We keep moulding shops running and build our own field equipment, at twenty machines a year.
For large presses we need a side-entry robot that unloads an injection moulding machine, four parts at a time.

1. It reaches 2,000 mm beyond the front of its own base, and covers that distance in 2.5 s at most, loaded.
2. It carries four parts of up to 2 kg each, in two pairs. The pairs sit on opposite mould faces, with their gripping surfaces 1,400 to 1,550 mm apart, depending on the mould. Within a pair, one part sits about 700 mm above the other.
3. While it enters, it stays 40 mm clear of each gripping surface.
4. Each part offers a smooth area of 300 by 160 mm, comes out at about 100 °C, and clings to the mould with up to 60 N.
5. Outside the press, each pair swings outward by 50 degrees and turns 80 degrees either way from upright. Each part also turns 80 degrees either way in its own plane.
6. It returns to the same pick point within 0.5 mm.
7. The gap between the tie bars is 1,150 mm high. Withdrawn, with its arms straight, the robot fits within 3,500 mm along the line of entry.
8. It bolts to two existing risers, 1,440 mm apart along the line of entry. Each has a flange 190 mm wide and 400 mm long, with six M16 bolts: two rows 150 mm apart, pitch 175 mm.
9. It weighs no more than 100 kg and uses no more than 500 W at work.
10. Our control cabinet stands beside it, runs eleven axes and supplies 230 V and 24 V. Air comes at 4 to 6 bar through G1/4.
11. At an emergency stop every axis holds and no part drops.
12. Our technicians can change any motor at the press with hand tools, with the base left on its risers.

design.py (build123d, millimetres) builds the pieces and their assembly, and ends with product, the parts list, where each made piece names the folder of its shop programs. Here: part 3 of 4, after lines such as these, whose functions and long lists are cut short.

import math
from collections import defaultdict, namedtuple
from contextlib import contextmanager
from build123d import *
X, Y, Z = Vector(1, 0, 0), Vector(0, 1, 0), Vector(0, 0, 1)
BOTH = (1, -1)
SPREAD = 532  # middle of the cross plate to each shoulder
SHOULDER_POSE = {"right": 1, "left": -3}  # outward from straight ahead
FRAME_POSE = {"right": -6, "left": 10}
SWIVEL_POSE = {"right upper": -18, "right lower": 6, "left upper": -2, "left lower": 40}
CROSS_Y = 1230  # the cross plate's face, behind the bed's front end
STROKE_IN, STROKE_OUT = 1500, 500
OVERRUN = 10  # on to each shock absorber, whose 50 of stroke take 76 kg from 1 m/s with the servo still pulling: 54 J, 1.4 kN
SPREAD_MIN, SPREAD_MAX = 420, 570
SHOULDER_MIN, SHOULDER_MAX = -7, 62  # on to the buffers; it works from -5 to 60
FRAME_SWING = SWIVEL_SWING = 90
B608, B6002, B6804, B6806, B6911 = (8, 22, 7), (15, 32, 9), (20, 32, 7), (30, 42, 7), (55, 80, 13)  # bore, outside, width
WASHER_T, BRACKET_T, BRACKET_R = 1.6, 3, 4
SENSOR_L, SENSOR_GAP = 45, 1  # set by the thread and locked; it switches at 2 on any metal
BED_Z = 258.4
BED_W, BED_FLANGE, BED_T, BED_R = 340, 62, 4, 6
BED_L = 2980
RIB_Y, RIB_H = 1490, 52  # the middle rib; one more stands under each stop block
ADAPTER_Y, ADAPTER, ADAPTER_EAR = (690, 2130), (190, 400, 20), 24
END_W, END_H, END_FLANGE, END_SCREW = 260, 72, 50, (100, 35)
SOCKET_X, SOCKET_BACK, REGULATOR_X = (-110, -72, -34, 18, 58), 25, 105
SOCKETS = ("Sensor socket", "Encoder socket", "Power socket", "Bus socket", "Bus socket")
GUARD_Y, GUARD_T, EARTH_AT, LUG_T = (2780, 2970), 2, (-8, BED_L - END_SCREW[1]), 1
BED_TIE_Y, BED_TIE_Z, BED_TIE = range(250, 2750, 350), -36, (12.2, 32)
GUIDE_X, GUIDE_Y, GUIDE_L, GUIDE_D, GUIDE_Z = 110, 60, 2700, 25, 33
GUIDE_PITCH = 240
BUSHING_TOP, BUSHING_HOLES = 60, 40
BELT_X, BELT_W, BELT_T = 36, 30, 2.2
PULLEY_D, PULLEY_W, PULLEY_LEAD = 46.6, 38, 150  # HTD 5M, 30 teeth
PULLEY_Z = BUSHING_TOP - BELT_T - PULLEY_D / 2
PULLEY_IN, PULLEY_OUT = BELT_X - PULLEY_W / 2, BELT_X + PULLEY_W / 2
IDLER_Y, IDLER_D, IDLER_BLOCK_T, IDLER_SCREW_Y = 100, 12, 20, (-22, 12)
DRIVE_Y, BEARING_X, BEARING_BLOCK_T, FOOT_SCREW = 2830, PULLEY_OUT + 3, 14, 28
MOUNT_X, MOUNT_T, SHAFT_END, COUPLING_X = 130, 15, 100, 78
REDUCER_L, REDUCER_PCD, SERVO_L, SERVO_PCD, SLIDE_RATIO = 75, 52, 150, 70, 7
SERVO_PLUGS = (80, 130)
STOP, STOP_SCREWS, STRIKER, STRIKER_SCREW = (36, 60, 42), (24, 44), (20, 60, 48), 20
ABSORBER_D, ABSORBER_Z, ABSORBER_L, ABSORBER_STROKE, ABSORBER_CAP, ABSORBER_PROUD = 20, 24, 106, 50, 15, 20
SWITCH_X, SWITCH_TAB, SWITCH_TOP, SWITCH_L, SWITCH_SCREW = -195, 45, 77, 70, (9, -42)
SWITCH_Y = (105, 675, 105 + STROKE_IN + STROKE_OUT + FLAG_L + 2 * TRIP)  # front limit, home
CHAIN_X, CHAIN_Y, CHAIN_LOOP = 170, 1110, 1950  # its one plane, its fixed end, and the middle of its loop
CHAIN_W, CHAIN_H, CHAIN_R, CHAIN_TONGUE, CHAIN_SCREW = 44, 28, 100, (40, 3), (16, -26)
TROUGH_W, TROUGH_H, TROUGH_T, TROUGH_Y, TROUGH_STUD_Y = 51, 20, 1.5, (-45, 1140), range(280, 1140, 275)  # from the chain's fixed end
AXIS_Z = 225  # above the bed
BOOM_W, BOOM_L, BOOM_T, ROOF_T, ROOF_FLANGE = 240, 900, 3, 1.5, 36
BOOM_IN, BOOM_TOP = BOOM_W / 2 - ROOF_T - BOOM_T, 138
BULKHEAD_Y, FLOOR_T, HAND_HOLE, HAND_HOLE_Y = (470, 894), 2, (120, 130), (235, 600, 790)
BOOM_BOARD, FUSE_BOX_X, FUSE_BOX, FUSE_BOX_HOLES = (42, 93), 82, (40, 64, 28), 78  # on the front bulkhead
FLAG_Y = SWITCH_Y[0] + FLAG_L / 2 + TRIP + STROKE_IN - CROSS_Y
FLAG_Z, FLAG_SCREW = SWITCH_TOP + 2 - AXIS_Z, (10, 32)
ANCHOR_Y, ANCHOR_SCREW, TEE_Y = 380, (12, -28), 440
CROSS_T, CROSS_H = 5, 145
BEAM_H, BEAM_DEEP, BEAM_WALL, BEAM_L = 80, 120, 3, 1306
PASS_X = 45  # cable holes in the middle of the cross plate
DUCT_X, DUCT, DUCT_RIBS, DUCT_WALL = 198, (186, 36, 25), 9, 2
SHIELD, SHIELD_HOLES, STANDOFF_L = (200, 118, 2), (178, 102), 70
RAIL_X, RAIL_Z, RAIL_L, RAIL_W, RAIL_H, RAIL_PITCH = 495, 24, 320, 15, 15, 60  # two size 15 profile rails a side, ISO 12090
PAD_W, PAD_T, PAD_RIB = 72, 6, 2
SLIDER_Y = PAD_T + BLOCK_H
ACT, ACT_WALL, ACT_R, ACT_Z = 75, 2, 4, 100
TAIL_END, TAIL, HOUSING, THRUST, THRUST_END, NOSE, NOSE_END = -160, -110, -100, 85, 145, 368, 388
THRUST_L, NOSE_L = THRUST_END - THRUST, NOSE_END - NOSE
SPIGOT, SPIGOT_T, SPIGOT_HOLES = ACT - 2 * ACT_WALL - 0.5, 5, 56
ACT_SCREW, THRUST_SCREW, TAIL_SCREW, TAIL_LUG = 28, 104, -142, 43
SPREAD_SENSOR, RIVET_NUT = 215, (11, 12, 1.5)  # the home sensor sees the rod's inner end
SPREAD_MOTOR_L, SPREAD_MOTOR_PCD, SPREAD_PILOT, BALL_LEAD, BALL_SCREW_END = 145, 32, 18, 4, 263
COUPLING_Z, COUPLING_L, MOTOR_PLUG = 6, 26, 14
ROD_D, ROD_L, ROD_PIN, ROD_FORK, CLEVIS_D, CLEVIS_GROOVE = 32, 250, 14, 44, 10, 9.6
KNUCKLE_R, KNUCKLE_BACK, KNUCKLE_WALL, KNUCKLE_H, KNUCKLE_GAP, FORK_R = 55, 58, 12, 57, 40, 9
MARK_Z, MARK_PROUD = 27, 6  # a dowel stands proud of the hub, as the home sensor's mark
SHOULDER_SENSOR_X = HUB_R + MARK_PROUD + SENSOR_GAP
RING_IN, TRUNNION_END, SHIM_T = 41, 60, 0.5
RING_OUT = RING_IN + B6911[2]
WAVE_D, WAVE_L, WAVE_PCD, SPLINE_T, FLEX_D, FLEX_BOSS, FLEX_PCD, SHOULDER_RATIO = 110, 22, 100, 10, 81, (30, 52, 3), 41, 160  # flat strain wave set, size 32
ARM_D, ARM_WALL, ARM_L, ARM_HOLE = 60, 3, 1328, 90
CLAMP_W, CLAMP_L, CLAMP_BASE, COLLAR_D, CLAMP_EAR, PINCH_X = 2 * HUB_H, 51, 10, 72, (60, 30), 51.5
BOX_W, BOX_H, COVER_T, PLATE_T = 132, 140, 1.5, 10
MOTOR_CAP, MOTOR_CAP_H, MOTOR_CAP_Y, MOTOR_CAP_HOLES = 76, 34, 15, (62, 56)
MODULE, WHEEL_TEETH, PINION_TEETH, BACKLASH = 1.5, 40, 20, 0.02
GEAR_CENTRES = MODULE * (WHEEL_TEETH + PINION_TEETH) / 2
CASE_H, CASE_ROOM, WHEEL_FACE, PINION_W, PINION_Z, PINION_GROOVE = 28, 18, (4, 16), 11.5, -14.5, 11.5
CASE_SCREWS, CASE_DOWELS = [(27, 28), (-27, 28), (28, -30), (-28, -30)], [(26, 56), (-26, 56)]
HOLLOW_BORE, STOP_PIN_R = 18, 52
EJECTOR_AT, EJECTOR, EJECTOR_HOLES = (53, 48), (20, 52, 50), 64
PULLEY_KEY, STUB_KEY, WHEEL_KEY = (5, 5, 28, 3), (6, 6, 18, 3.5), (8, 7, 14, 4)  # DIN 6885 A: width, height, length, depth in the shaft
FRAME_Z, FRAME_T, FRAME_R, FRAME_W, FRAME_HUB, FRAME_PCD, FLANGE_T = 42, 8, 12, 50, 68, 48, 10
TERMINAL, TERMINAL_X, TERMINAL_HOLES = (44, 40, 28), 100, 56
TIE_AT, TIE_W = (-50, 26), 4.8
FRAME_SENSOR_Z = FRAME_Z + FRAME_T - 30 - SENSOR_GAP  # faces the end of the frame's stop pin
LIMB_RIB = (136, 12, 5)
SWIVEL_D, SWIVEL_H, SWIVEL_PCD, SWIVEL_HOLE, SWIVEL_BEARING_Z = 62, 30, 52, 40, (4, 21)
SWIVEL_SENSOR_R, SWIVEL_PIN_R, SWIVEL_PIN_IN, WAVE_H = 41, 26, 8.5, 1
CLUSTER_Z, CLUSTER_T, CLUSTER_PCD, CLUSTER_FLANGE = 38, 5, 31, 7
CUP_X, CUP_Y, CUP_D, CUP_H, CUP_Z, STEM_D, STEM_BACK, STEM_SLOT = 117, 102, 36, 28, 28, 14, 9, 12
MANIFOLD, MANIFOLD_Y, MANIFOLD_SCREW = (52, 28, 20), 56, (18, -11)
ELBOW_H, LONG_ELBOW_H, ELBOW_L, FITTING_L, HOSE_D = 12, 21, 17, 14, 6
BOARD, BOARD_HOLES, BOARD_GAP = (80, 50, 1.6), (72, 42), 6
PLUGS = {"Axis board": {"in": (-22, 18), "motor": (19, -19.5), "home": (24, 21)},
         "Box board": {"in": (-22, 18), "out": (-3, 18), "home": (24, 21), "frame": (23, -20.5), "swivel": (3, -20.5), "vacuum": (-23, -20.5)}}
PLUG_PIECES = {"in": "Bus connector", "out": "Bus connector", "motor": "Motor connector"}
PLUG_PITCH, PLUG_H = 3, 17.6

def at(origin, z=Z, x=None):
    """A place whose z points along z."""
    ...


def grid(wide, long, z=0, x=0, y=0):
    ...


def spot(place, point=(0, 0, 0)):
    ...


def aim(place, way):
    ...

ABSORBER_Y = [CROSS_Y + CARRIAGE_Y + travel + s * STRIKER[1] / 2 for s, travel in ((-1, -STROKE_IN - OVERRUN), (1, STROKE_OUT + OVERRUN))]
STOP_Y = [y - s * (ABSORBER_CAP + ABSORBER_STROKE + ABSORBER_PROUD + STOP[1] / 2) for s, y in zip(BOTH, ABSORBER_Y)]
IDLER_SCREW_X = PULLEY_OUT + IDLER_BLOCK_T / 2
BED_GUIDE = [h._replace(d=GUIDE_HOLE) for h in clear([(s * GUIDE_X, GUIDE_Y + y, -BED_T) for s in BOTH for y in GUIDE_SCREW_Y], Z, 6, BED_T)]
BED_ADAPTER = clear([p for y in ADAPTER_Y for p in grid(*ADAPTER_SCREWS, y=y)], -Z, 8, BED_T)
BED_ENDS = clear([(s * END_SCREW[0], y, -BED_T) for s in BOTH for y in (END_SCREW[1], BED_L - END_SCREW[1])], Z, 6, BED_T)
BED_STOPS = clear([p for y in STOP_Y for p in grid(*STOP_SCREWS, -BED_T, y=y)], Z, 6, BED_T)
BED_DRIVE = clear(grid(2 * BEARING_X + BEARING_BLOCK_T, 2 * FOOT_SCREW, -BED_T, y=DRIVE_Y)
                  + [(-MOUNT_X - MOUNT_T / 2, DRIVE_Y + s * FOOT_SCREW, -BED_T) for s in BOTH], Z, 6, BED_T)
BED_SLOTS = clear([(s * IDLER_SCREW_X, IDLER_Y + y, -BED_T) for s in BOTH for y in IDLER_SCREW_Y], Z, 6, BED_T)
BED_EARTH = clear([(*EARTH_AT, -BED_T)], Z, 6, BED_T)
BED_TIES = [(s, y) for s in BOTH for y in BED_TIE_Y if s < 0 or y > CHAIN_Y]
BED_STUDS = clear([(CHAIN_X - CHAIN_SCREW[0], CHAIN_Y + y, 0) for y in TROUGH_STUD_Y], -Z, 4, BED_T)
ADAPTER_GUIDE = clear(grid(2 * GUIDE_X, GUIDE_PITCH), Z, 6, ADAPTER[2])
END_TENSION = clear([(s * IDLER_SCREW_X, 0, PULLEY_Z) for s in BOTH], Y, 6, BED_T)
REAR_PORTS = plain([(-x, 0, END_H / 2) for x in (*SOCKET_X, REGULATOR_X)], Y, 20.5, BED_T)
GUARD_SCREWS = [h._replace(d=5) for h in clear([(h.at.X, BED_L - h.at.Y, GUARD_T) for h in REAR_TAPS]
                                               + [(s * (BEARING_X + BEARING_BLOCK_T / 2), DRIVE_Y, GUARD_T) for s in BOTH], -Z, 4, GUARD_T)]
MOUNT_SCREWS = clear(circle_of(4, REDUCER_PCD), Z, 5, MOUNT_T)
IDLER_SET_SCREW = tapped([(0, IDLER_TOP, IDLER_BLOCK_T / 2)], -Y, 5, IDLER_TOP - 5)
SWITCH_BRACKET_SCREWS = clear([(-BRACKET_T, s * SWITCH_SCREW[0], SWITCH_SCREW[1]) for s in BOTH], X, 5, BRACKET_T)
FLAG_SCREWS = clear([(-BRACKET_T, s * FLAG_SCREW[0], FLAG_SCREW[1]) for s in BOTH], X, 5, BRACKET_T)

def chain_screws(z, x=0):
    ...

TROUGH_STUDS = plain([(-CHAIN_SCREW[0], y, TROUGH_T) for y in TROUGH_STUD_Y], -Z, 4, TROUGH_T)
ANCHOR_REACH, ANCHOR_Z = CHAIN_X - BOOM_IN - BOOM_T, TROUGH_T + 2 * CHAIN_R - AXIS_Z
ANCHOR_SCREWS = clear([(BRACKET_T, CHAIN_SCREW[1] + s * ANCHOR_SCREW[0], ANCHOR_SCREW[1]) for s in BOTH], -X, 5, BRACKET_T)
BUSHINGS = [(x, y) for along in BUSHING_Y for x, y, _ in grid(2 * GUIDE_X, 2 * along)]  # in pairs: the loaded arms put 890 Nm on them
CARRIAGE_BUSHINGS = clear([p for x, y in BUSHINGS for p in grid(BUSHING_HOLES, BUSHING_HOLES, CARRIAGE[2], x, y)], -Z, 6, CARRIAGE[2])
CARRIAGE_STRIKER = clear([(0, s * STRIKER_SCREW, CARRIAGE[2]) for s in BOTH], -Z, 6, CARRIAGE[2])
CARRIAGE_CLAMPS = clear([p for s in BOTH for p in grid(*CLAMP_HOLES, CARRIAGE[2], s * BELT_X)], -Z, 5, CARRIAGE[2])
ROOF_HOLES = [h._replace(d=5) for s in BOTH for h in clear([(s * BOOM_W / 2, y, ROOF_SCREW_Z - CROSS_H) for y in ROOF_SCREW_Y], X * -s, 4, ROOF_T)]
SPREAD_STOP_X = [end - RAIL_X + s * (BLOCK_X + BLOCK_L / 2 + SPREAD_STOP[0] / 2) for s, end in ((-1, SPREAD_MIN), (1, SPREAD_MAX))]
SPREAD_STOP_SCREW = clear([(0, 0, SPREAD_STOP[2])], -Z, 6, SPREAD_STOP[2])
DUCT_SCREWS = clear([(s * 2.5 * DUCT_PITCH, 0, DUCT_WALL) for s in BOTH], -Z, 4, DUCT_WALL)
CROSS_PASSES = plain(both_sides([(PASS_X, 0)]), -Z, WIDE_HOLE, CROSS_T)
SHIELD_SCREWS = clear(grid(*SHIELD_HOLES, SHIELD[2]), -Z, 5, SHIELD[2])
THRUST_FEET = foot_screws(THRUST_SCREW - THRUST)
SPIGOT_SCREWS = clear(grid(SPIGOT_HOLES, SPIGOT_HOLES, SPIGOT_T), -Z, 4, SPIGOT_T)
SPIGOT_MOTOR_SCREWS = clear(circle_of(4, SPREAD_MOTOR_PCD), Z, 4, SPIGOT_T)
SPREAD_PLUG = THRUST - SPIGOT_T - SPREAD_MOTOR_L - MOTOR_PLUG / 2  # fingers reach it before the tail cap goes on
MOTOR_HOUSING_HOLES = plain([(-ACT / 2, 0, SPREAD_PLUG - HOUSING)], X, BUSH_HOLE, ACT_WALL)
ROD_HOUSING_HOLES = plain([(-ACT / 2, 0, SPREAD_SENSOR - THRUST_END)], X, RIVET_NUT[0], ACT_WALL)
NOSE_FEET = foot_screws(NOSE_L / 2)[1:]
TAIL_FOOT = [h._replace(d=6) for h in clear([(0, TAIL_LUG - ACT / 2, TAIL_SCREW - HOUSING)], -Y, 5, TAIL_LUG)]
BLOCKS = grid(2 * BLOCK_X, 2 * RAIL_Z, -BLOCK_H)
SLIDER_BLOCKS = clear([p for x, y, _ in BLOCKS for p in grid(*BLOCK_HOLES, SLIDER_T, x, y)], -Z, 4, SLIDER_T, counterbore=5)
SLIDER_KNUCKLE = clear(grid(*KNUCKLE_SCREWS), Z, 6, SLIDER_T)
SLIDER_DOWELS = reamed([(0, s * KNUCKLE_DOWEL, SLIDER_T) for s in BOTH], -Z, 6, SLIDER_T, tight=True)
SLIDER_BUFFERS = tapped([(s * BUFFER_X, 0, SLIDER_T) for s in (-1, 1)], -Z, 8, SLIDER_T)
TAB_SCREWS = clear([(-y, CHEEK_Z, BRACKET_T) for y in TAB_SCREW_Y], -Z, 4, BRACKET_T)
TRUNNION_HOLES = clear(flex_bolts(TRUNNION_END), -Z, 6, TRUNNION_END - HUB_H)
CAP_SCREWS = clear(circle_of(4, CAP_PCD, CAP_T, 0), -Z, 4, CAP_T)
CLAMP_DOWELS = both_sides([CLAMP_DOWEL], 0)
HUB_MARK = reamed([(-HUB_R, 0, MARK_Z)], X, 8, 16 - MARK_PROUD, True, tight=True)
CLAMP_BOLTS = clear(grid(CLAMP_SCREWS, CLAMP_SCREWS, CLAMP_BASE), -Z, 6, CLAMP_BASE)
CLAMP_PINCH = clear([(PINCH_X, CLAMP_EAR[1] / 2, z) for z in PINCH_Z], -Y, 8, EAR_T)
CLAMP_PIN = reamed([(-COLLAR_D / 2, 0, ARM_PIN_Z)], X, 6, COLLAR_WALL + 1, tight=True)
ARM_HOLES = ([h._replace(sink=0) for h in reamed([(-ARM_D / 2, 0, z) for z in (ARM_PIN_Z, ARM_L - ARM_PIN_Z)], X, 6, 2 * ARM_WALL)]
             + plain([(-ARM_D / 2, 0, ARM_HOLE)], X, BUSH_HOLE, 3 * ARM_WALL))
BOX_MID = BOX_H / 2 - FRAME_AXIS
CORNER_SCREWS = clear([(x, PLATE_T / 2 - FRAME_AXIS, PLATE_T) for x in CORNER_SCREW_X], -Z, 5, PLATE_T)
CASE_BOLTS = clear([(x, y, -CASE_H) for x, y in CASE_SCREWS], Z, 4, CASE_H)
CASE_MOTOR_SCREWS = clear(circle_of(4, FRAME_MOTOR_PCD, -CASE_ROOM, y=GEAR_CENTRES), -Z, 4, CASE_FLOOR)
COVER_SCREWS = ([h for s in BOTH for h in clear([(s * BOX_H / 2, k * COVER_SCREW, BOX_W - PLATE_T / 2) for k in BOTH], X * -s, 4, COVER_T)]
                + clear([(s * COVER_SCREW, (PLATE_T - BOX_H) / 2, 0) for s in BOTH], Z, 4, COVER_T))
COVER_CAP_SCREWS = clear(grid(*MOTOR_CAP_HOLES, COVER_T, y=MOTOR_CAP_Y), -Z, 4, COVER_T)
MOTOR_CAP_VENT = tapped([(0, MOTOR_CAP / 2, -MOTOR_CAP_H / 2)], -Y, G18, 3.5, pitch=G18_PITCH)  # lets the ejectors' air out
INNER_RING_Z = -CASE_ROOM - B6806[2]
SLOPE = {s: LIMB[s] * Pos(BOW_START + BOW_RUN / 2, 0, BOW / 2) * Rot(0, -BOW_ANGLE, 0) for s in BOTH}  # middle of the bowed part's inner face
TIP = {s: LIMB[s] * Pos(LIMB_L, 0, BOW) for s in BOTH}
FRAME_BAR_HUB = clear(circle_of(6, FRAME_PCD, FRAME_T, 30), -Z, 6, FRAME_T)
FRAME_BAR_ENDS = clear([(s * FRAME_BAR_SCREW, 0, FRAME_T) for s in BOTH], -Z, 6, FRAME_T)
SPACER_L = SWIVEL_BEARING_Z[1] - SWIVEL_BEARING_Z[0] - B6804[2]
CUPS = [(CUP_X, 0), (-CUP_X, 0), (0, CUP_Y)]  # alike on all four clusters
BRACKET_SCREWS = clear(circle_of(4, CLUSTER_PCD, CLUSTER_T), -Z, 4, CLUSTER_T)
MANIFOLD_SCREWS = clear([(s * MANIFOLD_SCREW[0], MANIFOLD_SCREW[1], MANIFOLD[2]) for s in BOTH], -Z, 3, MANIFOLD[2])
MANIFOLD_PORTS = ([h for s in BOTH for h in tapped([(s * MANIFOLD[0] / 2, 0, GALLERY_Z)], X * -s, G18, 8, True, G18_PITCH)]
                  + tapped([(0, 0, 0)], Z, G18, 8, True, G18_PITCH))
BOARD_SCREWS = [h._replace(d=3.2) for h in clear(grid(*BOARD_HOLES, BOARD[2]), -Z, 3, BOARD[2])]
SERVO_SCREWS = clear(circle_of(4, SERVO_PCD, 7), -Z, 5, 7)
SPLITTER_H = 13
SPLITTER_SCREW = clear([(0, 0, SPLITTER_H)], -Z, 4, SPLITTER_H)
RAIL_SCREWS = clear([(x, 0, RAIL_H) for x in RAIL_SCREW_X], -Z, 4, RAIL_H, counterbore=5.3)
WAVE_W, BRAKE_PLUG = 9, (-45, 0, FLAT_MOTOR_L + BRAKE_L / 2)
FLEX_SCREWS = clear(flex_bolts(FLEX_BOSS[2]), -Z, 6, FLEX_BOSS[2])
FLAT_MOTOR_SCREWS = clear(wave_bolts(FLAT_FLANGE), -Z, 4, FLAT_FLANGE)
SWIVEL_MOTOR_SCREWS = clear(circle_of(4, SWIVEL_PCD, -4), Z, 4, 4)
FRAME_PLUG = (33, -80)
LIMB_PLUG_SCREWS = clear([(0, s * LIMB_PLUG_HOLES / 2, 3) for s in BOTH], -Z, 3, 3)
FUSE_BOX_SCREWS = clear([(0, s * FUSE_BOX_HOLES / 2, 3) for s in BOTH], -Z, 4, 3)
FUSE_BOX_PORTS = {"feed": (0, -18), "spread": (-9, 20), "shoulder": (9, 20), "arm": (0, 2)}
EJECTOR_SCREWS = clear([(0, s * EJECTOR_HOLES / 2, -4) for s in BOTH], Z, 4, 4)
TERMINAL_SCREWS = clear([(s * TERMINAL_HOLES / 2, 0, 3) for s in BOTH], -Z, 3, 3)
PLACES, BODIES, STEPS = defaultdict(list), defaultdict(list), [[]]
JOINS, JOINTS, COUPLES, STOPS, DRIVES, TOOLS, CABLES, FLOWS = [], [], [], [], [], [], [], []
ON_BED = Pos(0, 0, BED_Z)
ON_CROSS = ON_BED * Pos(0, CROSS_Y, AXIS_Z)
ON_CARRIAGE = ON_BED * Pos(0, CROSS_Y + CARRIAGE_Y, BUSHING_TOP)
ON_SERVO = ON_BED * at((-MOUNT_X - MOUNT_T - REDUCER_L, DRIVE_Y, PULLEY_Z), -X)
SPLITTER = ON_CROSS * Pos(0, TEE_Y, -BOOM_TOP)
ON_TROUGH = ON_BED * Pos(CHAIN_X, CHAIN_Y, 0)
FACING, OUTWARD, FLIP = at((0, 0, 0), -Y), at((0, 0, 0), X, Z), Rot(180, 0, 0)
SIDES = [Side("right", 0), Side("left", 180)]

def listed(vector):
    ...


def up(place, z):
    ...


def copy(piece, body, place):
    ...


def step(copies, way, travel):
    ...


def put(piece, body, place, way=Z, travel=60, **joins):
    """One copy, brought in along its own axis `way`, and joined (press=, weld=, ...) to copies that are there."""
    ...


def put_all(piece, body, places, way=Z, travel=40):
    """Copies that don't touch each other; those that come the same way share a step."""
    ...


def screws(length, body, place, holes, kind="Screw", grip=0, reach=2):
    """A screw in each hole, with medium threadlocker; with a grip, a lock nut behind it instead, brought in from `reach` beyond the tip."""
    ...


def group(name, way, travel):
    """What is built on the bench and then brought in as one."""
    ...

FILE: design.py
def bearing(size, place, housing, shaft, way=Z, travel=60):
    """Both rings of a bearing; housing and shaft are (body, copy), the copy None if it comes later or the ring slides into it."""
    rings = step([copy(f"Outer ring {size}", housing[0], place), copy(f"Inner ring {size}", shaft[0], place)], aim(place, way), travel)
    JOINS.extend([ring, mate, "press"] for ring, (_, mate) in zip(rings, (housing, shaft)) if mate)
    return rings


def joint(name, kind, on, moves, place, axis=Z, limits=None):
    JOINTS.append({"name": name, "type": kind, "on": on, "moves": moves, "at": listed(spot(place)), "axis": listed(aim(place, axis)), **({"range": limits} if limits else {})})


def fit_home_sensor(body, tip, nut_z, nut_way):
    put("Home sensor", body, tip, -Z, SENSOR_L)
    put("Thin nut M8", body, up(tip, nut_z), nut_way, SENSOR_L)


def tie_on(piece, body, place, holder):
    tie = copy(piece, body, place)
    STEPS[-1].append({"put": [tie], "in_place": "tied"})
    JOINS.append([tie, holder, "tie"])


def fit_board(side, name):
    body, kind, foot = side.boards[name]
    put_all("Board standoff", body, [foot * Pos(p) for p in grid(*BOARD_HOLES)])
    place = up(foot, BOARD_GAP)
    with group(f"{side.name} board {name}", aim(foot, Z), 40):
        board = put(kind, body, place)
        for socket, where in PLUGS[kind].items():
            if socket in PLUG_PIECES:
                put(PLUG_PIECES[socket], body, place * Pos(*where, BOARD[2]), travel=10, solder=board)
    put_all("Screw M3x6", body, [place * Pos(h.at) for h in BOARD_SCREWS])


def fit_bed():
    bed = put("Bed", "bed", ON_BED)
    for y in (RIB_Y, *STOP_Y):  # TIG fillets
        put("Bed rib", "bed", ON_BED * Pos(0, y + BED_T / 2, -BED_T) * FACING, -Y, 80, weld=bed)
    adapters = [ON_BED * Pos(0, y, -BED_T - ADAPTER[2]) for y in ADAPTER_Y]
    put_all("Press adapter", "bed", adapters, -Z, 80)
    screws(20, "bed", ON_BED, BED_ADAPTER)
    put_all("Guide shaft", "bed", [ON_BED * Pos(s * GUIDE_X, GUIDE_Y, 0) for s in BOTH])  # set straight and level to 0.1 against a gauge, with shim foil under the feet
    for place in adapters:
        screws(35, "bed", place, ADAPTER_GUIDE)
    screws(16, "bed", ON_BED, [h for h in BED_GUIDE if all(abs(h.at.Y - y) > GUIDE_PITCH for y in ADAPTER_Y)])


def weld_boom():
    """TIG, stitched. The carriage's underside and the rail seats are milled before the cross member is welded to the boom."""
    body, place = "carriage", ON_CROSS * Pos(0, CROSS_T, 0) * FACING
    carriage = put("Carriage", body, ON_CARRIAGE)
    walls = [put("Boom side", body, ON_CROSS * at((x, 0, 0), X), Y, weld=carriage) for x in (BOOM_IN, -BOOM_IN - BOOM_T)]
    bulkheads = [put(piece, body, ON_CROSS * Pos(0, y + BOOM_T, 0) * FACING, Y, 310, weld=[carriage, *walls]) for piece, y in zip(("Bulkhead", "Rear bulkhead"), BULKHEAD_Y)]
    floor = put("Boom floor", body, up(ON_CROSS, -BOOM_TOP - FLOOR_T), Z, 290, weld=[bulkheads[0], *walls])
    with group("cross member", -Y, 140):
        plate = put("Cross plate", body, place)
        beam = put("Cross beam", body, up(place, -BEAM_DEEP / 2), -Z, weld=plate)
        for side in SIDES:
            put("Beam cap", body, side.cross * Pos(BEAM_L / 2, CROSS_T + BEAM_DEEP / 2, 0) * OUTWARD, weld=beam)
            put("Rail pad", body, side.pad, weld=plate)
    JOINS.extend([piece, wall, "weld"] for piece in (plate, beam) for wall in walls)
    JOINS.append([plate, floor, "weld"])
    for hole in CROSS_PASSES:
        put("Wide grommet", body, place * Pos(hole.at), travel=30, press=plate)
        put("Wide grommet", body, up(place * Pos(hole.at), -CROSS_T - BEAM_DEEP) * FLIP, travel=15, press=beam)


def fit_carriage():
    body, anchor = "carriage", ON_CROSS * Pos(BOOM_IN + BOOM_T, ANCHOR_Y, ANCHOR_Z)
    with group("boom", Y, 1800):
        weld_boom()
        put_all("Ball bushing", body, [ON_CARRIAGE * Pos(x, y, GUIDE_Z - BUSHING_TOP) for x, y in BUSHINGS], -Z)
        striker = put("Striker", body, ON_CARRIAGE, -Z)
        screws(20, body, ON_CARRIAGE, CARRIAGE_BUSHINGS + CARRIAGE_STRIKER)
        put("Air splitter", body, SPLITTER, travel=20)
        screws(25, body, SPLITTER, SPLITTER_SCREW, grip=SPLITTER_H + FLOOR_T)
        flag = ON_CROSS * Pos(-BOOM_IN - BOOM_T, FLAG_Y, FLAG_Z)
        put("Switch flag", body, flag, -X)
        screws(16, body, flag, FLAG_SCREWS, grip=BRACKET_T + BOOM_T)
        put("Chain anchor", body, anchor, X)
        screws(16, body, anchor, ANCHOR_SCREWS, grip=BRACKET_T + BOOM_T)
    joint("slide", "slide", "bed", body, ON_CARRIAGE, -Y, [-STROKE_OUT - OVERRUN, STROKE_IN + OVERRUN])
    for y, tip, s, end in zip(STOP_Y, ABSORBER_Y, BOTH, (STROKE_IN + OVERRUN, -STROKE_OUT - OVERRUN)):
        with group(f"slide stop {end}", Z, 60):
            put("Stop block", "bed", ON_BED * Pos(0, y, 0))
            absorber = put("Shock absorber", "bed", ON_BED * at((0, tip, ABSORBER_Z), Y * s), travel=120)
            put_all("Thin nut M20", "bed", [ON_BED * at((0, y + k * STOP[1] / 2, ABSORBER_Z), Y * k) for k in BOTH], travel=90)
        STOPS.append({"joint": "slide", "at": end, "between": [striker, absorber]})
    screws(16, "bed", ON_BED, BED_STOPS)


def fit_chain():
    with group("trough", Z, 40):
        trough = put("Chain trough", "bed", ON_TROUGH)
        for hole in TROUGH_STUDS:  # flush, under the chain
            put("Stud M4x12", "bed", ON_TROUGH * at(hole.at, -Z), -Z, 20, press=trough)
    put_all("Lock nut M4", "bed", [ON_BED * at(h.at - Z * BED_T, -Z) for h in BED_STUDS], travel=12)
    fixed, moving, tongue = up(ON_TROUGH, TROUGH_T), ON_CROSS * Pos(CHAIN_X, ANCHOR_Y, ANCHOR_Z), CHAIN_TONGUE[1]
    put("Chain end", "bed", fixed, travel=40)
    for hole, under in zip(chain_screws(tongue), (0, BED_T)):
        screws(16, "bed", fixed, [hole], grip=tongue + TROUGH_T + under)
    put("Chain end", "carriage", moving, travel=40)
    screws(16, "carriage", moving, chain_screws(tongue), grip=tongue + BRACKET_T)

def fit_slide_drive():
    body, axis = "drive shaft", ON_BED * Pos(0, DRIVE_Y, PULLEY_Z)
    along = lambda s, x: axis * at((s * x, 0, 0), X * s, Y * s)
    pulleys = []
    with group("slide drive", Z, 100):
        shaft = put("Drive shaft", body, axis * OUTWARD)
        for s in BOTH:
            put("Key 5x5x28", body, axis * OUTWARD * Pos(B6002[0] / 2 - PULLEY_KEY[3], 0, s * BELT_X), X, 10)
            pulleys.append(put("Pulley", body, axis * at((s * PULLEY_IN, 0, 0), X * s, Z), travel=100))
            outer, _ = bearing("6002", along(s, BEARING_X), ("bed", None), (body, shaft))
            put("Bearing block", "bed", along(s, BEARING_X), press=outer)
        coupling = put("Slide coupling", body, along(-1, COUPLING_X), clamp=shaft)
        with group("servo and reducer", -X, 60):
            mount, gear = along(-1, MOUNT_X), up(ON_SERVO, -REDUCER_L)
            put("Reducer mount", "bed", mount)
            _, output, sun = step([copy("Reducer case", "bed", gear), copy("Reducer output", body, gear), copy("Reducer input", "servo rotor", gear)], -X, 60)
            screws(25, "bed", mount, MOUNT_SCREWS)
            motor = step([copy("Servo stator", "bed", ON_SERVO), copy("Servo rotor", "servo rotor", ON_SERVO)], -X, 60)
            screws(16, "bed", ON_SERVO, SERVO_SCREWS)
    screws(16, "bed", ON_BED, BED_DRIVE)
    JOINS.append([coupling, output, "clamp"])
    joint(body, "hinge", "bed", body, axis, X)
    joint("servo rotor", "hinge", "bed", "servo rotor", ON_SERVO, -Z)

    axle, wheels = ON_BED * at((0, IDLER_Y, PULLEY_Z), X), []
    with group("idlers", Z, 80):
        put("Idler axle", "bed", axle)
        for s, side in zip(BOTH, SIDES):
            place = up(axle, s * BELT_X - PULLEY_W / 2)
            wheels.append(step([copy("Idler sleeve", "bed", place), copy("Idler wheel", f"{side.name} idler", place)], X * s, 80)[1])
            block = up(axle, s * IDLER_SCREW_X - IDLER_BLOCK_T / 2)
            put("Idler block", "bed", block, Z * s)
            put("Set screw M5x8", "bed", block * at(IDLER_SET_SCREW[0].at, Y), travel=12)
            joint(f"{side.name} idler", "hinge", "bed", f"{side.name} idler", up(axle, s * BELT_X))
    put_all("Washer M6", "bed", [ON_BED * at(h.at, -Z) for h in BED_SLOTS])
    screws(16, "bed", up(ON_BED, -WASHER_T), BED_SLOTS)
    for s, side, pulley, wheel in zip(BOTH, SIDES, pulleys, wheels):
        clamp = put("Belt clamp", "carriage", ON_CARRIAGE * Pos(s * BELT_X, 0, 0), X * s, 180)
        belt = copy("Belt", "bed", ON_BED * Pos(s * BELT_X, (IDLER_Y + DRIVE_Y) / 2, PULLEY_Z))
        STEPS[-1].append({"put": [belt], "in_place": "threaded"})
        COUPLES.append({"follows": f"{side.name} idler", "drive": body, "between": [wheel, pulley], "belt": belt})
    screws(20, "carriage", ON_CARRIAGE, CARRIAGE_CLAMPS)
    COUPLES.insert(0, {"follows": body, "drive": "slide", "ratio": 360 / PULLEY_LEAD, "between": [pulley, clamp], "belt": belt})  # the belts are clamped to the carriage
    COUPLES.append({"follows": "servo rotor", "drive": body, "ratio": SLIDE_RATIO, "between": [sun, output], "unit": True})
    # 1.27 Nm x 7 x 0.9 on a pitch radius of 23.9 gives 335 N; 1 m/s is 2800 rpm.
    # The peak is the servo's own; its amplifier is set to hold it to the rated force, for the shock absorbers' sake.
    DRIVES.append({"joint": "slide", "by": motor, "rated": 320, "peak": 900, "speed": 1000, "brake": True})


def fit_bed_fittings():
    rear = ON_BED * Pos(0, BED_L, 0) * Rot(0, 0, 180)
    put("End plate", "bed", ON_BED)
    put("Rear plate", "bed", rear)
    screws(20, "bed", ON_BED, BED_ENDS, grip=2 * BED_T)
    put_all("Nut M6", "bed", [ON_BED * at(h.at + Y * BED_T, Y) for h in END_TENSION], travel=52)
    screws(80, "bed", ON_BED, END_TENSION, "Bolt")  # they draw the belts tight, and the nuts lock them
    put("Earth lug", "bed", ON_BED * Pos(*EARTH_AT, BED_T), -Y)  # its own stud bonds rear plate and bed, on masked, bare spots
    screws(20, "bed", ON_BED, BED_EARTH, grip=2 * BED_T + LUG_T)
    for piece, hole in zip(SOCKETS, REAR_PORTS):  # no plug fits another's socket
        put(piece, "bed", rear * at(hole.at, -Y), travel=40)
    put("Air regulator", "bed", rear * at(REAR_PORTS[-1].at, -Y))
    put_all("Panel nut", "bed", [rear * at(h.at + Y * BED_T, Y) for h in REAR_PORTS], travel=55)
    for s, y in BED_TIES:
        tie_on("Bed tie", "bed", ON_BED * Pos(s * BED_W / 2, y, BED_TIE_Z) * Rot(0, 0, 90 - 90 * s), "Bed-1")
    for y in SWITCH_Y:
        bracket, switch = ON_BED * Pos(-BED_W / 2, y, 0), ON_BED * Pos(SWITCH_X, y, 0)
        put("Switch bracket", "bed", bracket, -X)
        screws(16, "bed", bracket, SWITCH_BRACKET_SCREWS, grip=BRACKET_T + BED_T)
        put("Slide switch", "bed", up(switch, SWITCH_TOP))
        put_all("Thin nut M12", "bed", [up(switch, SWITCH_TAB), up(switch, SWITCH_TAB - BRACKET_T) * FLIP], travel=45)


def fit_cross_member(side):
    body, duct = "carriage", side.cross * Pos(DUCT_X, 0, 0) * FACING
    for s in BOTH:
        rail = side.pad * Pos(0, s * RAIL_Z, PAD_T)
        put("Cross rail", body, rail)
        screws(16, body, rail, RAIL_SCREWS)
    put("Cable duct", body, duct)
    screws(8, body, duct, DUCT_SCREWS, "Button screw")


def fit_bulkhead(side):
    put("Fuse box", "carriage", side.fuses, travel=40)
    screws(8, "carriage", side.fuses, FUSE_BOX_SCREWS, "Button screw")
    fit_board(side, "spread")
    fit_board(side, "shoulder")


def fit_actuator(side):
    body, turning, slider = "carriage", f"{side.name} ball screw", f"{side.name} slider"
    place, rod_place = up(side.actuator, THRUST), up(side.actuator, SPREAD + ROD_PIN - ROD_L)
    front, rear, journal = up(place, THRUST_L), place * FLIP, THRUST_L - 2 * B608[2]
    with group(f"{side.name} actuator", -Y, 100):
        put("Thrust block", body, place)
        rings = [bearing("608", up(place, journal + k * B608[2]), (body, None), (turning, None))[1] for k in (0, 1)]
        put("Spigot plate", body, front)
        screws(12, body, front, SPIGOT_SCREWS)
        screw = put("Ball screw", turning, place, press=rings)
        put("Locknut M8", turning, up(place, journal) * FLIP)
        coupling = put("Spread coupling", turning, up(place, COUPLING_Z), -Z, clamp=screw)
        with group(f"{side.name} spread motor", aim(rear, Z), 40):
            put("Spigot plate", body, rear)
            motor = step([copy("Spread stator", body, up(place, -SPIGOT_T)), copy("Spread rotor", turning, up(place, -SPIGOT_T))], aim(rear, Z), 40)
            screws(12, body, rear, SPIGOT_MOTOR_SCREWS)
        screws(12, body, rear, SPIGOT_SCREWS)
        nut = put("Ball nut", slider, rod_place, travel=100)
        put("Push rod", slider, rod_place, travel=80)
    JOINS.append([coupling, motor[1], "clamp"])
    screws(80, body, place, THRUST_FEET, grip=ACT + CROSS_T, reach=BEAM_DEEP + 20)
    tail, nose = up(side.actuator, HOUSING), up(side.actuator, NOSE)
    housing = put("Motor housing", body, tail, -Z, 180)
    put("Grommet", body, tail * at(MOTOR_HOUSING_HOLES[0].at, -X), travel=14, press=housing)
    put("Tail cap", body, tail, -Z, 20)
    screws(60, body, tail, TAIL_FOOT, grip=TAIL_LUG + CROSS_T)
    with group(f"{side.name} rod housing", aim(front, Z), 420):
        housing = put("Rod housing", body, front)
        put("Rivet nut", body, front * at(ROD_HOUSING_HOLES[0].at, -X), travel=20, crimp=housing)
        tip = ROD_D / 2 + SENSOR_GAP
        fit_home_sensor(body, side.actuator * at((-tip, 0, SPREAD_SENSOR), X), tip - ACT / 2 - RIVET_NUT[2] - 4, -Z)
    cap = put("Nose cap", body, nose, travel=200)
    put("Rod bush", body, nose, travel=200, press=cap)
    screws(80, body, nose, NOSE_FEET, grip=ACT + CROSS_T)
    joint(f"{side.name} spread", "slide", body, slider, side.cross * Pos(SPREAD, -PAD_T - RAIL_H / 2, 0), X, [SPREAD_MIN - SPREAD, SPREAD_MAX - SPREAD])
    joint(turning, "hinge", body, turning, front)
    COUPLES.append({"follows": turning, "drive": f"{side.name} spread", "ratio": -360 / BALL_LEAD, "between": [screw, nut], "unit": True})
    # 0.22 Nm on a lead of 4 at 0.9 gives 311 N; 200 mm/s is 3000 rpm.
    DRIVES.append({"joint": f"{side.name} spread", "by": motor, "rated": 300, "peak": 450, "speed": 200, "brake": True})


def fit_spread_stop(side, x):
    place = side.pad * Pos(x, 0, PAD_T + PAD_RIB)
    stop = put("Spread stop", "carriage", place, travel=30)
    screws(16, "carriage", place, SPREAD_STOP_SCREW)
    return stop


def fit_shoulder_drive(side):
    body, arm, rotor = f"{side.name} slider", f"{side.name} arm", f"{side.name} shoulder rotor"
    low, name = side.knuckle * FLIP, f"{side.name} shoulder"
    cup, flat = up(side.hub * FLIP, TRUNNION_END), up(low, TRUNNION_END + WAVE_L)
    put("Gear housing", body, up(low, KNUCKLE_H), travel=30)
    _, flexspline = step([copy("Circular spline", body, up(flat, -SPLINE_T)), copy("Flexspline", arm, cup)], aim(low, Z), 30)
    screws(40, arm, cup, FLEX_SCREWS)
    with group(f"{name} motor", aim(low, Z), 30):
        stator, shaft, _ = step([copy("Shoulder stator", body, flat), copy("Shoulder rotor", rotor, flat), copy("Shoulder brake", body, flat)], aim(low, Z), 30)
        wave = put("Wave generator", rotor, flat, -Z, 20)
        put("Circlip 12", rotor, up(flat, -WAVE_W - 1), -Z, 15, snap=shaft)
    screws(40, body, flat, FLAT_MOTOR_SCREWS)
    joint(rotor, "hinge", body, rotor, flat, -Z)
    COUPLES.append({"follows": rotor, "drive": name, "ratio": -SHOULDER_RATIO, "between": [wave, flexspline], "unit": True})
    # 0.6 Nm x 160 x 0.7; 60 deg/s is 1600 rpm. The brake holds 1.5 x 160 = 240 Nm, which is 150 N at the cups: it is shut while the spread
    # presses the cups on and draws the parts off, and it stops the loaded arm's 32 kg m2 in 7 degrees. It slips before the gear's 445 Nm.
    DRIVES.append({"joint": name, "by": [stator, shaft], "rated": 67, "peak": 120, "speed": 60, "brake": True})


def fit_shoulder(side):
    body, arm, name, pose = f"{side.name} slider", f"{side.name} arm", f"{side.name} shoulder", SHOULDER_POSE[side.name]
    place = side.cross * Pos(SPREAD, -SLIDER_Y, 0) * FACING
    joint(name, "hinge", body, arm, side.knuckle, Z, [SHOULDER_MIN - pose, SHOULDER_MAX - pose])
    inner_stop = fit_spread_stop(side, SPREAD_STOP_X[0])
    with group(name, aim(side.cross, X), 240):
        slider = put("Slider", body, place)
        blocks = put_all("Rail block", body, [place * Pos(p) for p in BLOCKS], -Z)
        screws(12, body, place, SLIDER_BLOCKS)
        for hole in SLIDER_DOWELS:
            put("Dowel 6x16", body, up(place * Pos(hole.at), -10), travel=20, press=slider)
        knuckle = put("Knuckle", body, side.knuckle, -Y)
        screws(25, body, place, SLIDER_KNUCKLE)
        buffers = put_all("Buffer", body, [place * Pos(h.at) for h in SLIDER_BUFFERS], travel=20)
        hub = put("Arm hub", arm, side.hub, -Y, 110)
        put("Dowel 8x16", arm, side.hub * at(HUB_MARK[0].at - X * MARK_PROUD, X), -Z, 40, press=hub)
        for end, which in ((side.hub, "cap"), (side.hub * FLIP, "drive")):
            with group(f"{name} {which} bearing", aim(end, Z), 30):
                trunnion = put("Trunnion", arm, end)
                bearing("6911", up(end, RING_IN), (body, knuckle), (arm, trunnion))
        screws(35, arm, side.hub, TRUNNION_HOLES[::2])
        fit_shoulder_drive(side)
        put("Bearing shim", body, up(side.knuckle, RING_OUT), travel=20)  # picked for 0.03 of preload
        put("Bearing cap", body, up(side.knuckle, KNUCKLE_H), travel=20)
        screws(12, body, up(side.knuckle, KNUCKLE_H), CAP_SCREWS, "Button screw")
        tab = side.knuckle * at((-KNUCKLE_R, 0, 0), -X, -Y)
        put("Sensor tab", body, tab)
        screws(12, body, tab, TAB_SCREWS)
        fit_home_sensor(body, side.knuckle * at((-SHOULDER_SENSOR_X, 0, MARK_Z), X), SHOULDER_SENSOR_X - KNUCKLE_R - BRACKET_T - 4, -Z)
    eye = side.cross * Pos(SPREAD, (ROD_D - ACT) / 2, ACT_Z) * FACING
    clevis = put("Clevis pin", body, eye, travel=40)
    put("Circlip 10", body, up(eye, -1.1), -Z, 8, snap=clevis)
    outer_stop = fit_spread_stop(side, SPREAD_STOP_X[1])
    for end, block, stop in ((SPREAD_MIN, blocks[-1], inner_stop), (SPREAD_MAX, blocks[0], outer_stop)):
        STOPS.append({"joint": f"{side.name} spread", "at": end - SPREAD, "between": [block, stop]})
    for end, buffer in zip((SHOULDER_MIN, SHOULDER_MAX), buffers):
        STOPS.append({"joint": name, "at": end - pose, "between": [hub, buffer]})
    return hub


def fit_clamp(body, place, flange):
    for point in CLAMP_DOWELS:
        put("Dowel 4x12", body, up(place * Pos(point), -6), travel=15, press=flange)
    clamp = put("Arm clamp", body, place, travel=30)
    screws(20, body, place, CLAMP_BOLTS)
    return clamp


def fit_arm(side, hub):
    body, far = f"{side.name} arm", side.back * FLIP
    clamps = [fit_clamp(body, side.tube, hub)]
    tube = put("Arm", body, side.tube)
    put("Grommet", body, side.tube * at(ARM_HOLES[-1].at, -X), travel=15, press=tube)
    with group(f"{side.name} back plate", aim(side.tube, Z), 60):  # the arm's lead and hose are drawn in first, and fed through its grommet
        plate = put("Back plate", body, side.back)
        clamps.append(fit_clamp(body, far, plate))
        put("Grommet", body, up(side.back, PLATE_T), travel=15, press=plate)
    for place, clamp in zip((side.tube, far), clamps):
        JOINS.append([clamp, tube, "clamp"])
        put("Dowel 6x10", body, place * at(CLAMP_PIN[0].at, X), -Z, 20, press=clamp)
        screws(40, body, place, CLAMP_PINCH, grip=CLAMP_EAR[1])
    for s in BOTH:
        fit_board(side, s)


def fit_box(side):
    body, frame, geared = f"{side.name} arm", f"{side.name} frame", f"{side.name} pinion"
    place = side.drive
    motor_place = place * Pos(0, GEAR_CENTRES, -CASE_H)
    ratio = -WHEEL_TEETH / PINION_TEETH
    meshed = motor_place * Rot(0, 0, 180 / PINION_TEETH + ratio * FRAME_POSE[side.name])
    with group(f"{side.name} frame drive", aim(place, Y), 100):
        plate = put("Drive plate", body, place)
        _, ring = bearing("6806", place, (body, plate), (frame, None), -Z)
        shaft = put("Hollow shaft", frame, side.shaft, press=ring)
        put("Key 8x7x14", frame, side.shaft * Pos(B6806[0] / 2 - WHEEL_KEY[3], 0, -CASE_ROOM / 2), X, 10)
        wheel = put("Gear wheel", frame, up(side.shaft, -CASE_ROOM), -Z)
        for x, y in CASE_DOWELS:
            put("Dowel 4x12", body, place * Pos(x, y, -6), -Z, 15, press=plate)
        with group(f"{side.name} gear case", aim(place, -Z), 50):
            case = put("Gear case", body, place)
            bearing("6806", up(place, INNER_RING_Z), (body, case), (frame, shaft))
            motor = step([copy("Frame gearmotor", body, motor_place), copy("Frame motor shaft", geared, meshed)], aim(place, -Z), 40)
            screws(16, body, place, CASE_MOTOR_SCREWS, "Button screw")
            pinion = put("Pinion", geared, up(meshed, CASE_H + PINION_Z))
            put("Circlip 12", geared, up(meshed, CASE_H + PINION_Z + PINION_W), travel=15, snap=motor[1])
        screws(35, body, place, CASE_BOLTS)
        put("Spiral ring 30", frame, up(side.shaft, INNER_RING_Z - 1.5), -Z, 15, snap=shaft)
        put("Dowel 12x30", body, place * Pos(-STOP_PIN_R, 0, 0), travel=15, press=plate)
        fit_home_sensor(body, place * Pos(STOP_PIN_R, 0, FRAME_SENSOR_Z), PLATE_T - FRAME_SENSOR_Z, Z)
        for s in BOTH:
            ejector = place * Pos(s * EJECTOR_AT[0], EJECTOR_AT[1], 0)
            put("Vacuum set", body, ejector, -Z)
            screws(12, body, ejector, EJECTOR_SCREWS)
    screws(20, body, place, CORNER_SCREWS)
    cover = place * Pos(0, BOX_MID, PLATE_T - BOX_W)
    with group(f"{side.name} cover", aim(place, -Z), 170):
        put("Box cover", body, cover)
        put("Motor cap", body, cover * Pos(0, MOTOR_CAP_Y, 0), -Z)
        screws(8, body, cover, COVER_CAP_SCREWS, "Button screw")
        put("Vent", body, cover * Pos(0, MOTOR_CAP_Y, 0) * at(MOTOR_CAP_VENT[0].at, Y), travel=15)
    screws(8, body, cover, COVER_SCREWS, "Button screw")
    joint(frame, "hinge", body, frame, place, Z, [s * FRAME_SWING - FRAME_POSE[side.name] for s in (-1, 1)])
    joint(geared, "hinge", body, geared, motor_place)
    COUPLES.append({"follows": geared, "drive": frame, "ratio": ratio, "between": [pinion, wheel]})
    # 0.21 Nm x 50 x 2 x 0.72; 90 deg/s is 1500 rpm.
    DRIVES.append({"joint": frame, "by": motor, "rated": 15, "peak": 22, "speed": 90, "brake": True})


def fit_frame(side):
    body, bar = f"{side.name} frame", up(side.frame, FRAME_T)
    with group(f"{side.name} bowed frame", aim(side.frame, Z), 60):
        frame = put("Frame", body, side.frame)
        for s in BOTH:  # TIG fillets
            put("Limb rib", body, side.frame * SLOPE[s] * Pos(0, LIMB_RIB[2] / 2, FRAME_T) * FACING, Y, weld=frame)
        put("Dowel 12x30", body, side.frame * Pos(STOP_PIN_R, 0, FRAME_T - 30), -Z, 15, press=frame)
        terminals = side.frame * Pos(side.up * TERMINAL_X, 0, 0) * FLIP
        put("Terminal box", body, terminals)
        screws(10, body, terminals, TERMINAL_SCREWS)
        for s in BOTH:
            tie_on("Cable tie", body, side.frame * TIP[s] * Pos(TIE_AT[0], 0, 0) * Rot(0, 0, 90 + 90 * s), frame)
            put("Limb plug", body, side.limb_plug[s], travel=20)
            screws(10, body, side.limb_plug[s], LIMB_PLUG_SCREWS)
            fit_home_sensor(body, side.frame * TIP[s] * Pos(SWIVEL_SENSOR_R, 0, CLUSTER_Z - SENSOR_GAP), FRAME_T + SENSOR_GAP - CLUSTER_Z, Z)
    doubler = put("Frame bar", body, bar)
    put("Grommet", body, up(bar, FRAME_T), travel=15, press=doubler)
    screws(25, body, bar, FRAME_BAR_HUB)
    screws(14, body, bar, FRAME_BAR_ENDS)


def fit_swivel(side, s):
    body, cluster, name = f"{side.name} frame", f"{side.limbs[s]} cluster", f"{side.limbs[s]} swivel"
    place, turned = side.frame * TIP[s], side.swivel[s]
    with group(name, aim(place, Z), 60):
        housing = put("Swivel housing", body, place * Rot(0, 0, 90 - 90 * s))
        _, ring = bearing("6804", up(place, SWIVEL_BEARING_Z[1]), (body, None), (cluster, None), -Z)
        shaft = put("Swivel shaft", cluster, turned, press=ring)  # a tube backs the inner ring through the open bore
        put("Bearing spacer", body, up(place, SWIVEL_BEARING_Z[1] - SPACER_L), -Z)
        # The shaft's flange lies on the anvil; the press sleeve bears on the inner ring, and bottoms on the shaft's end.
        bearing("6804", up(place, SWIVEL_BEARING_Z[0]), (body, None), (cluster, shaft), -Z)
        put("Wave washer", body, up(place, SWIVEL_BEARING_Z[0] - WAVE_H), -Z, 15)  # takes up the limb's thickness; drawn flat
        put("Spiral ring 20", cluster, up(turned, SWIVEL_BEARING_Z[0] - 1.2), -Z, 15, snap=shaft)
        put("Dowel 6x16", body, place * Pos(0, -s * SWIVEL_PIN_R, SWIVEL_H - SWIVEL_PIN_IN), travel=20, press=housing)
    case, output, _ = step([copy("Swivel gearmotor", body, place), copy("Swivel motor shaft", cluster, turned), copy("Swivel encoder", body, place)], aim(place, -Z), 40)
    screws(20, body, place, SWIVEL_MOTOR_SCREWS)
    joint(name, "hinge", body, cluster, up(place, SWIVEL_H / 2), Z, [k * SWIVEL_SWING - SWIVEL_POSE[side.limbs[s]] for k in (-1, 1)])
    # 0.064 Nm x 200 x 0.65; 90 deg/s is 3000 rpm.
    DRIVES.append({"joint": name, "by": [case, output], "rated": 8, "peak": 12, "speed": 90, "brake": True})


def fit_cluster(side, s):
    body, place = f"{side.limbs[s]} cluster", up(side.swivel[s], CLUSTER_Z)
    manifold = place * Pos(0, MANIFOLD_Y, CLUSTER_T)
    with group(body, aim(place, Z), 60):
        bracket = put("Cup bracket", body, place)
        put("Dowel 6x10", body, place * Pos(0, SWIVEL_PIN_R, CLUSTER_T - 10), travel=20, press=bracket)
        put("Manifold", body, manifold)
        screws(25, body, manifold, MANIFOLD_SCREWS)
        put_all("Push fitting", body, [manifold * at(h.at, -h.along) for h in MANIFOLD_PORTS[:2]], travel=12)
        put("Long elbow", body, manifold * at((0, 0, 0), -Z, X * side.up), travel=20)  # its hexagon stands 9 out of the bracket
        for x, y in CUPS:
            here = place * Pos(x, y, 0)
            stem = put("Cup stem", body, here)
            put_all("Thin nut M14", body, [here * FLIP], travel=15)
            put("Push tee" if x * side.up < 0 else "Push elbow", body, here * at((0, 0, -STEM_BACK), -Z, X * side.up if y else Y), travel=15)
            put("Thin nut M14", body, up(here, CLUSTER_T))
            put("Suction cup", body, up(here, CUP_Z), travel=15, press=stem)
    screws(12, body, place, BRACKET_SCREWS)
    mouths = [listed(spot(manifold, h.at + h.along * (h.depth + 1))) for h in MANIFOLD_PORTS[:2]]
    FLOWS.append({"of": "air", "bar": 1, "in": mouths[0], "out": mouths[1], "bore": 3.5})
    # Three lips of 32 at 0.7 bar pull 169 N, and hold 84 N across; a part of 2 kg weighs 20 N.
    TOOLS.append({"on": bracket, "at": listed(spot(place, (0, CUP_Y / 3, CUP_Z + CUP_H))), "payload_kg": 2})


def fit_covers():
    body, roof, shield = "carriage", up(ON_CROSS, CROSS_H), up(ON_CROSS * FACING, STANDOFF_L)
    put("Boom roof", body, roof)
    screws(8, body, roof, ROOF_HOLES, "Button screw")
    put_all("Standoff", body, [ON_CROSS * FACING * Pos(p) for p in grid(*SHIELD_HOLES)], travel=90)
    put("Drive guard", "bed", up(ON_BED, END_H))
    screws(8, "bed", up(ON_BED, END_H), GUARD_SCREWS, "Button screw")
    put("Cable shield", body, shield)
    screws(8, body, shield, SHIELD_SCREWS, "Button screw")


def fit_all():
    fit_bed()
    fit_carriage()
    fit_slide_drive()
    fit_bed_fittings()
    fit_chain()
    for side in SIDES:
        fit_actuator(side)
    for side in SIDES[::-1]:  # the lower boards first
        fit_bulkhead(side)
    for side in SIDES:
        fit_cross_member(side)
        fit_arm(side, fit_shoulder(side))
        fit_box(side)
        fit_frame(side)
        for s in side.limbs:
            fit_swivel(side, s)
            fit_cluster(side, s)
    fit_covers()


# ================================================================ Cables and hoses

SHEATH, PALE, ORANGE, BLUE = "black rubber", "#d3d5d3 plastic", "#d9701e plastic", "#6f9fdc plastic"


def cable(d, finish, *legs):
    """Each leg is (body, place, corner, corner, ...); the corners are rounded as widely as there is room, and the span between two bodies is slack."""
    bodies, corners = zip(*[(body, spot(place, p)) for body, place, *points in legs for p in points])
    runs = [b - a for a, b in zip(corners, corners[1:])]
    room = [run.length * (0.9 if k in (0, len(runs) - 1) else 0.5) for k, run in enumerate(runs)]
    through = [(bodies[0], corners[0], runs[0])]
    for k in range(1, len(runs)):
        back = min(room[k - 1], room[k], CHAIN_R)
        through += [(bodies[k], corners[k] + run.normalized() * (s * back), run) for s, run in ((-1, runs[k - 1]), (1, runs[k]))]
    through.append((bodies[-1], corners[-1], runs[-1]))
    through = [a for a, b in zip(through, through[1:]) if (a[1] - b[1]).length > 1] + through[-1:]
    CABLES.append({"d": d, "finish": finish, "through": [[body, listed(point), listed(way.normalized())] for body, point, way in through]})


def plug(side, board, name, rise=25, leaving=False):
    body, kind, place = side.boards[board]
    top = BOARD_GAP + BOARD[2] + (PLUG_H if name in PLUG_PIECES else 1)
    return body, place, *[(*PLUGS[kind][name], z) for z in (top + rise, top)][::-1 if leaving else 1]


def fuse_port(side, name, rise, leaving=True):
    return "carriage", side.fuses, *[(*FUSE_BOX_PORTS[name], FUSE_BOX[2] + z) for z in (rise, 0)][::-1 if leaving else 1]


CHAIN_Z = TROUGH_T + CHAIN_H / 2


def chain_legs(x):
    """The energy chain: it lies in its trough, and loops up and forward to the boom, all in one plane."""
    x, loop, top = CHAIN_X + x, CHAIN_LOOP + CHAIN_R, CHAIN_Z + 2 * CHAIN_R
    return (("bed", ON_BED, (x, CHAIN_Y + CHAIN_TONGUE[0], CHAIN_Z), (x, loop, CHAIN_Z)),
            ("carriage", ON_BED, (x, loop, top), (x, CROSS_Y + ANCHOR_Y + CHAIN_TONGUE[0], top)))

def wire_bed():
    rear, high = BED_L - SOCKET_BACK, END_H / 2
    for x, z, lane, finish in zip(SOCKET_X[1:3], SERVO_PLUGS[::-1], (30, 50), (SHEATH, ORANGE)):
        end = spot(ON_SERVO, (44, 0, z)) - Z * BED_Z
        cable(8, finish, ("bed", ON_BED, (x, rear, high), (x, rear - lane, high), (end.X, rear - lane, end.Z), end))
    for k, y in enumerate(SWITCH_Y):
        lane, low, x = -BED_W / 2 - 7, BED_TIE_Z + 2.8 + 4 * k, SOCKET_X[0] + 4.5 * (k - 1)
        cable(4, SHEATH, ("bed", ON_BED, (SWITCH_X, y, SWITCH_TOP - SWITCH_L), (SWITCH_X, y, -13), (lane, y + 50, low), (lane, rear - 70, low),
                          (lane, rear - 40, 20), (x, rear - 18, high), (x, rear, high)))
    (x, y), socket = EARTH_AT, SOCKET_X[SOCKETS.index("Power socket")]
    cable(4, "#7fae3a plastic", ("bed", ON_BED, (x, y - 20, BED_T + 3), (x, y - 45, BED_T + 4), (socket, y - 45, high - 7), (socket, rear, high - 6)))  # earth

    def trunk(start, x):
        lane, low, turn, z = BED_W / 2 + 6.2, BED_TIE_Z + x, rear - 70 + x, CHAIN_Z + 2 * CHAIN_R - AXIS_Z
        return (("bed", ON_BED, start, (start[0], turn, high), (lane + 35, turn, high), (lane + 15, rear - 160, low), (lane, rear - 225, low),
                 (lane, CHAIN_Y + 40, low), (lane + 10, CHAIN_Y - 170, low - 15), (CHAIN_X + x + 8, CHAIN_Y - 170, CHAIN_Z + 20), (CHAIN_X + x, CHAIN_Y - 50, CHAIN_Z)),
                *chain_legs(x), ("carriage", ON_CROSS, (CHAIN_X + x, HAND_HOLE_Y[0] - x, z)))

    for side, socket, x, z in zip(SIDES, SOCKET_X[3:], (-10.5, 0.5), (-18, 18)):
        cable(11, SHEATH, *trunk((socket, rear, high), x), ("carriage", ON_CROSS, (side.up * (FUSE_BOX_X - 10), HAND_HOLE_Y[0] - x, z)), fuse_port(side, "feed", 90, False))
    cable(8, BLUE, *trunk((REGULATOR_X, BED_L - 16, high), 10), ("carriage", ON_CROSS, (40, HAND_HOLE_Y[0] - 10, -30)),
          ("carriage", SPLITTER, (0, -120, SPLITTER_H / 2), (0, -18, SPLITTER_H / 2)))


def wire_arm(side):
    slider, arm = f"{side.name} slider", f"{side.name} arm"

    def through_beam(x, z, front):
        return "carriage", side.cross, *[(PASS_X + x, y, z) for y in (BEAM_DEEP + 70, BEAM_DEEP / 2, front)]

    def along_duct(x, z, y):
        return *through_beam(x, z, y), *[(DUCT_X + along, y, z) for along in (-DUCT[0] / 2 - 5, DUCT[0] / 2 - 30, DUCT[0] / 2 + 30)]

    for axis in ("spread", "shoulder"):
        cable(7, SHEATH, fuse_port(side, axis, 65), plug(side, axis, "in", 68))
    bush = MOTOR_HOUSING_HOLES[0].at + Z * HOUSING
    cable(6, SHEATH, plug(side, "spread", "motor", 110, True), through_beam(-10, 6, -ACT / 2), ("carriage", side.actuator, bush - X * 50, (-18, 0, SPREAD_PLUG)))
    tail = -ROD_D / 2 - SENSOR_GAP - SENSOR_L
    cable(3, SHEATH, plug(side, "spread", "home", 150, True), through_beam(-9, -8, -52), ("carriage", side.cross, (130, -52, -12)),
          ("carriage", side.actuator, (tail - 22, 4, SPREAD_SENSOR), (tail, 0, SPREAD_SENSOR)))
    x, z = BRAKE_PLUG[0], -TRUNNION_END - WAVE_L - BRAKE_PLUG[2]
    cable(7, SHEATH, plug(side, "shoulder", "motor", 110, True), along_duct(0, -11, -12), (slider, side.knuckle, (-195, -25, -40), (-130, -20, z), (x - 25, 0, z), (x, 0, z)))
    tail = -SHOULDER_SENSOR_X - SENSOR_L
    cable(3, SHEATH, plug(side, "shoulder", "home", 150, True), along_duct(0, 12, -12), (slider, side.knuckle, (-195, -30, 15), (-130, -30, MARK_Z), (tail - 20, 0, MARK_Z), (tail, 0, MARK_Z)))

    def through_arm(x, y, end):
        loop = (-205, y - 5, ARM_HOLE + 115), (-90, y - 5, ARM_HOLE + 115)
        return arm, side.tube, *loop, (-75, y, ARM_HOLE), (8, y, ARM_HOLE), (8, y, ARM_HOLE + 60), (x, y, ARM_L + end)

    cable(8, SHEATH, fuse_port(side, "arm", 110), along_duct(7, 5, -14), through_arm(2.5, -3.5, 63), plug(side, -1, "in", 28))
    cable(HOSE_D, PALE, ("carriage", SPLITTER, (14 * side.up, -18, SPLITTER_H / 2), (14 * side.up, -130, SPLITTER_H / 2)), along_duct(7, -3, -8), through_arm(0, 4.5, 42),
          (arm, side.drive, (-40, -6, -100), *ejector_port(-1, -16, 50)[::-1]))


def ejector_port(s, y, rise=28, proud=0):
    return [(s * EJECTOR_AT[0], EJECTOR_AT[1] + y, -EJECTOR[2] - z) for z in (proud, rise)]


def wire_box(side):
    arm, (x, z) = f"{side.name} arm", FRAME_PLUG
    cable(HOSE_D, BLUE, (arm, side.drive, *ejector_port(-1, 18), (0, 84, -85), *ejector_port(1, 18)[::-1]))
    cable(8, SHEATH, plug(side, -1, "out", 28, True), plug(side, 1, "in", 28))
    cable(6, SHEATH, plug(side, 1, "frame", 30, True), (arm, side.drive, (x + 26, GEAR_CENTRES, z - CASE_H), (x, GEAR_CENTRES, z - CASE_H)))
    cable(3, SHEATH, (arm, side.drive, (STOP_PIN_R, 0, FRAME_SENSOR_Z - SENSOR_L), (STOP_PIN_R, 0, -50), (35, 12, -85)), plug(side, 1, "home", 30))
    for s in BOTH:
        cable(3, SHEATH, plug(side, s, "vacuum", 25, True), (arm, side.drive, (s * 62, 14, -88), *ejector_port(s, 9, 38, 6)[::-1]))
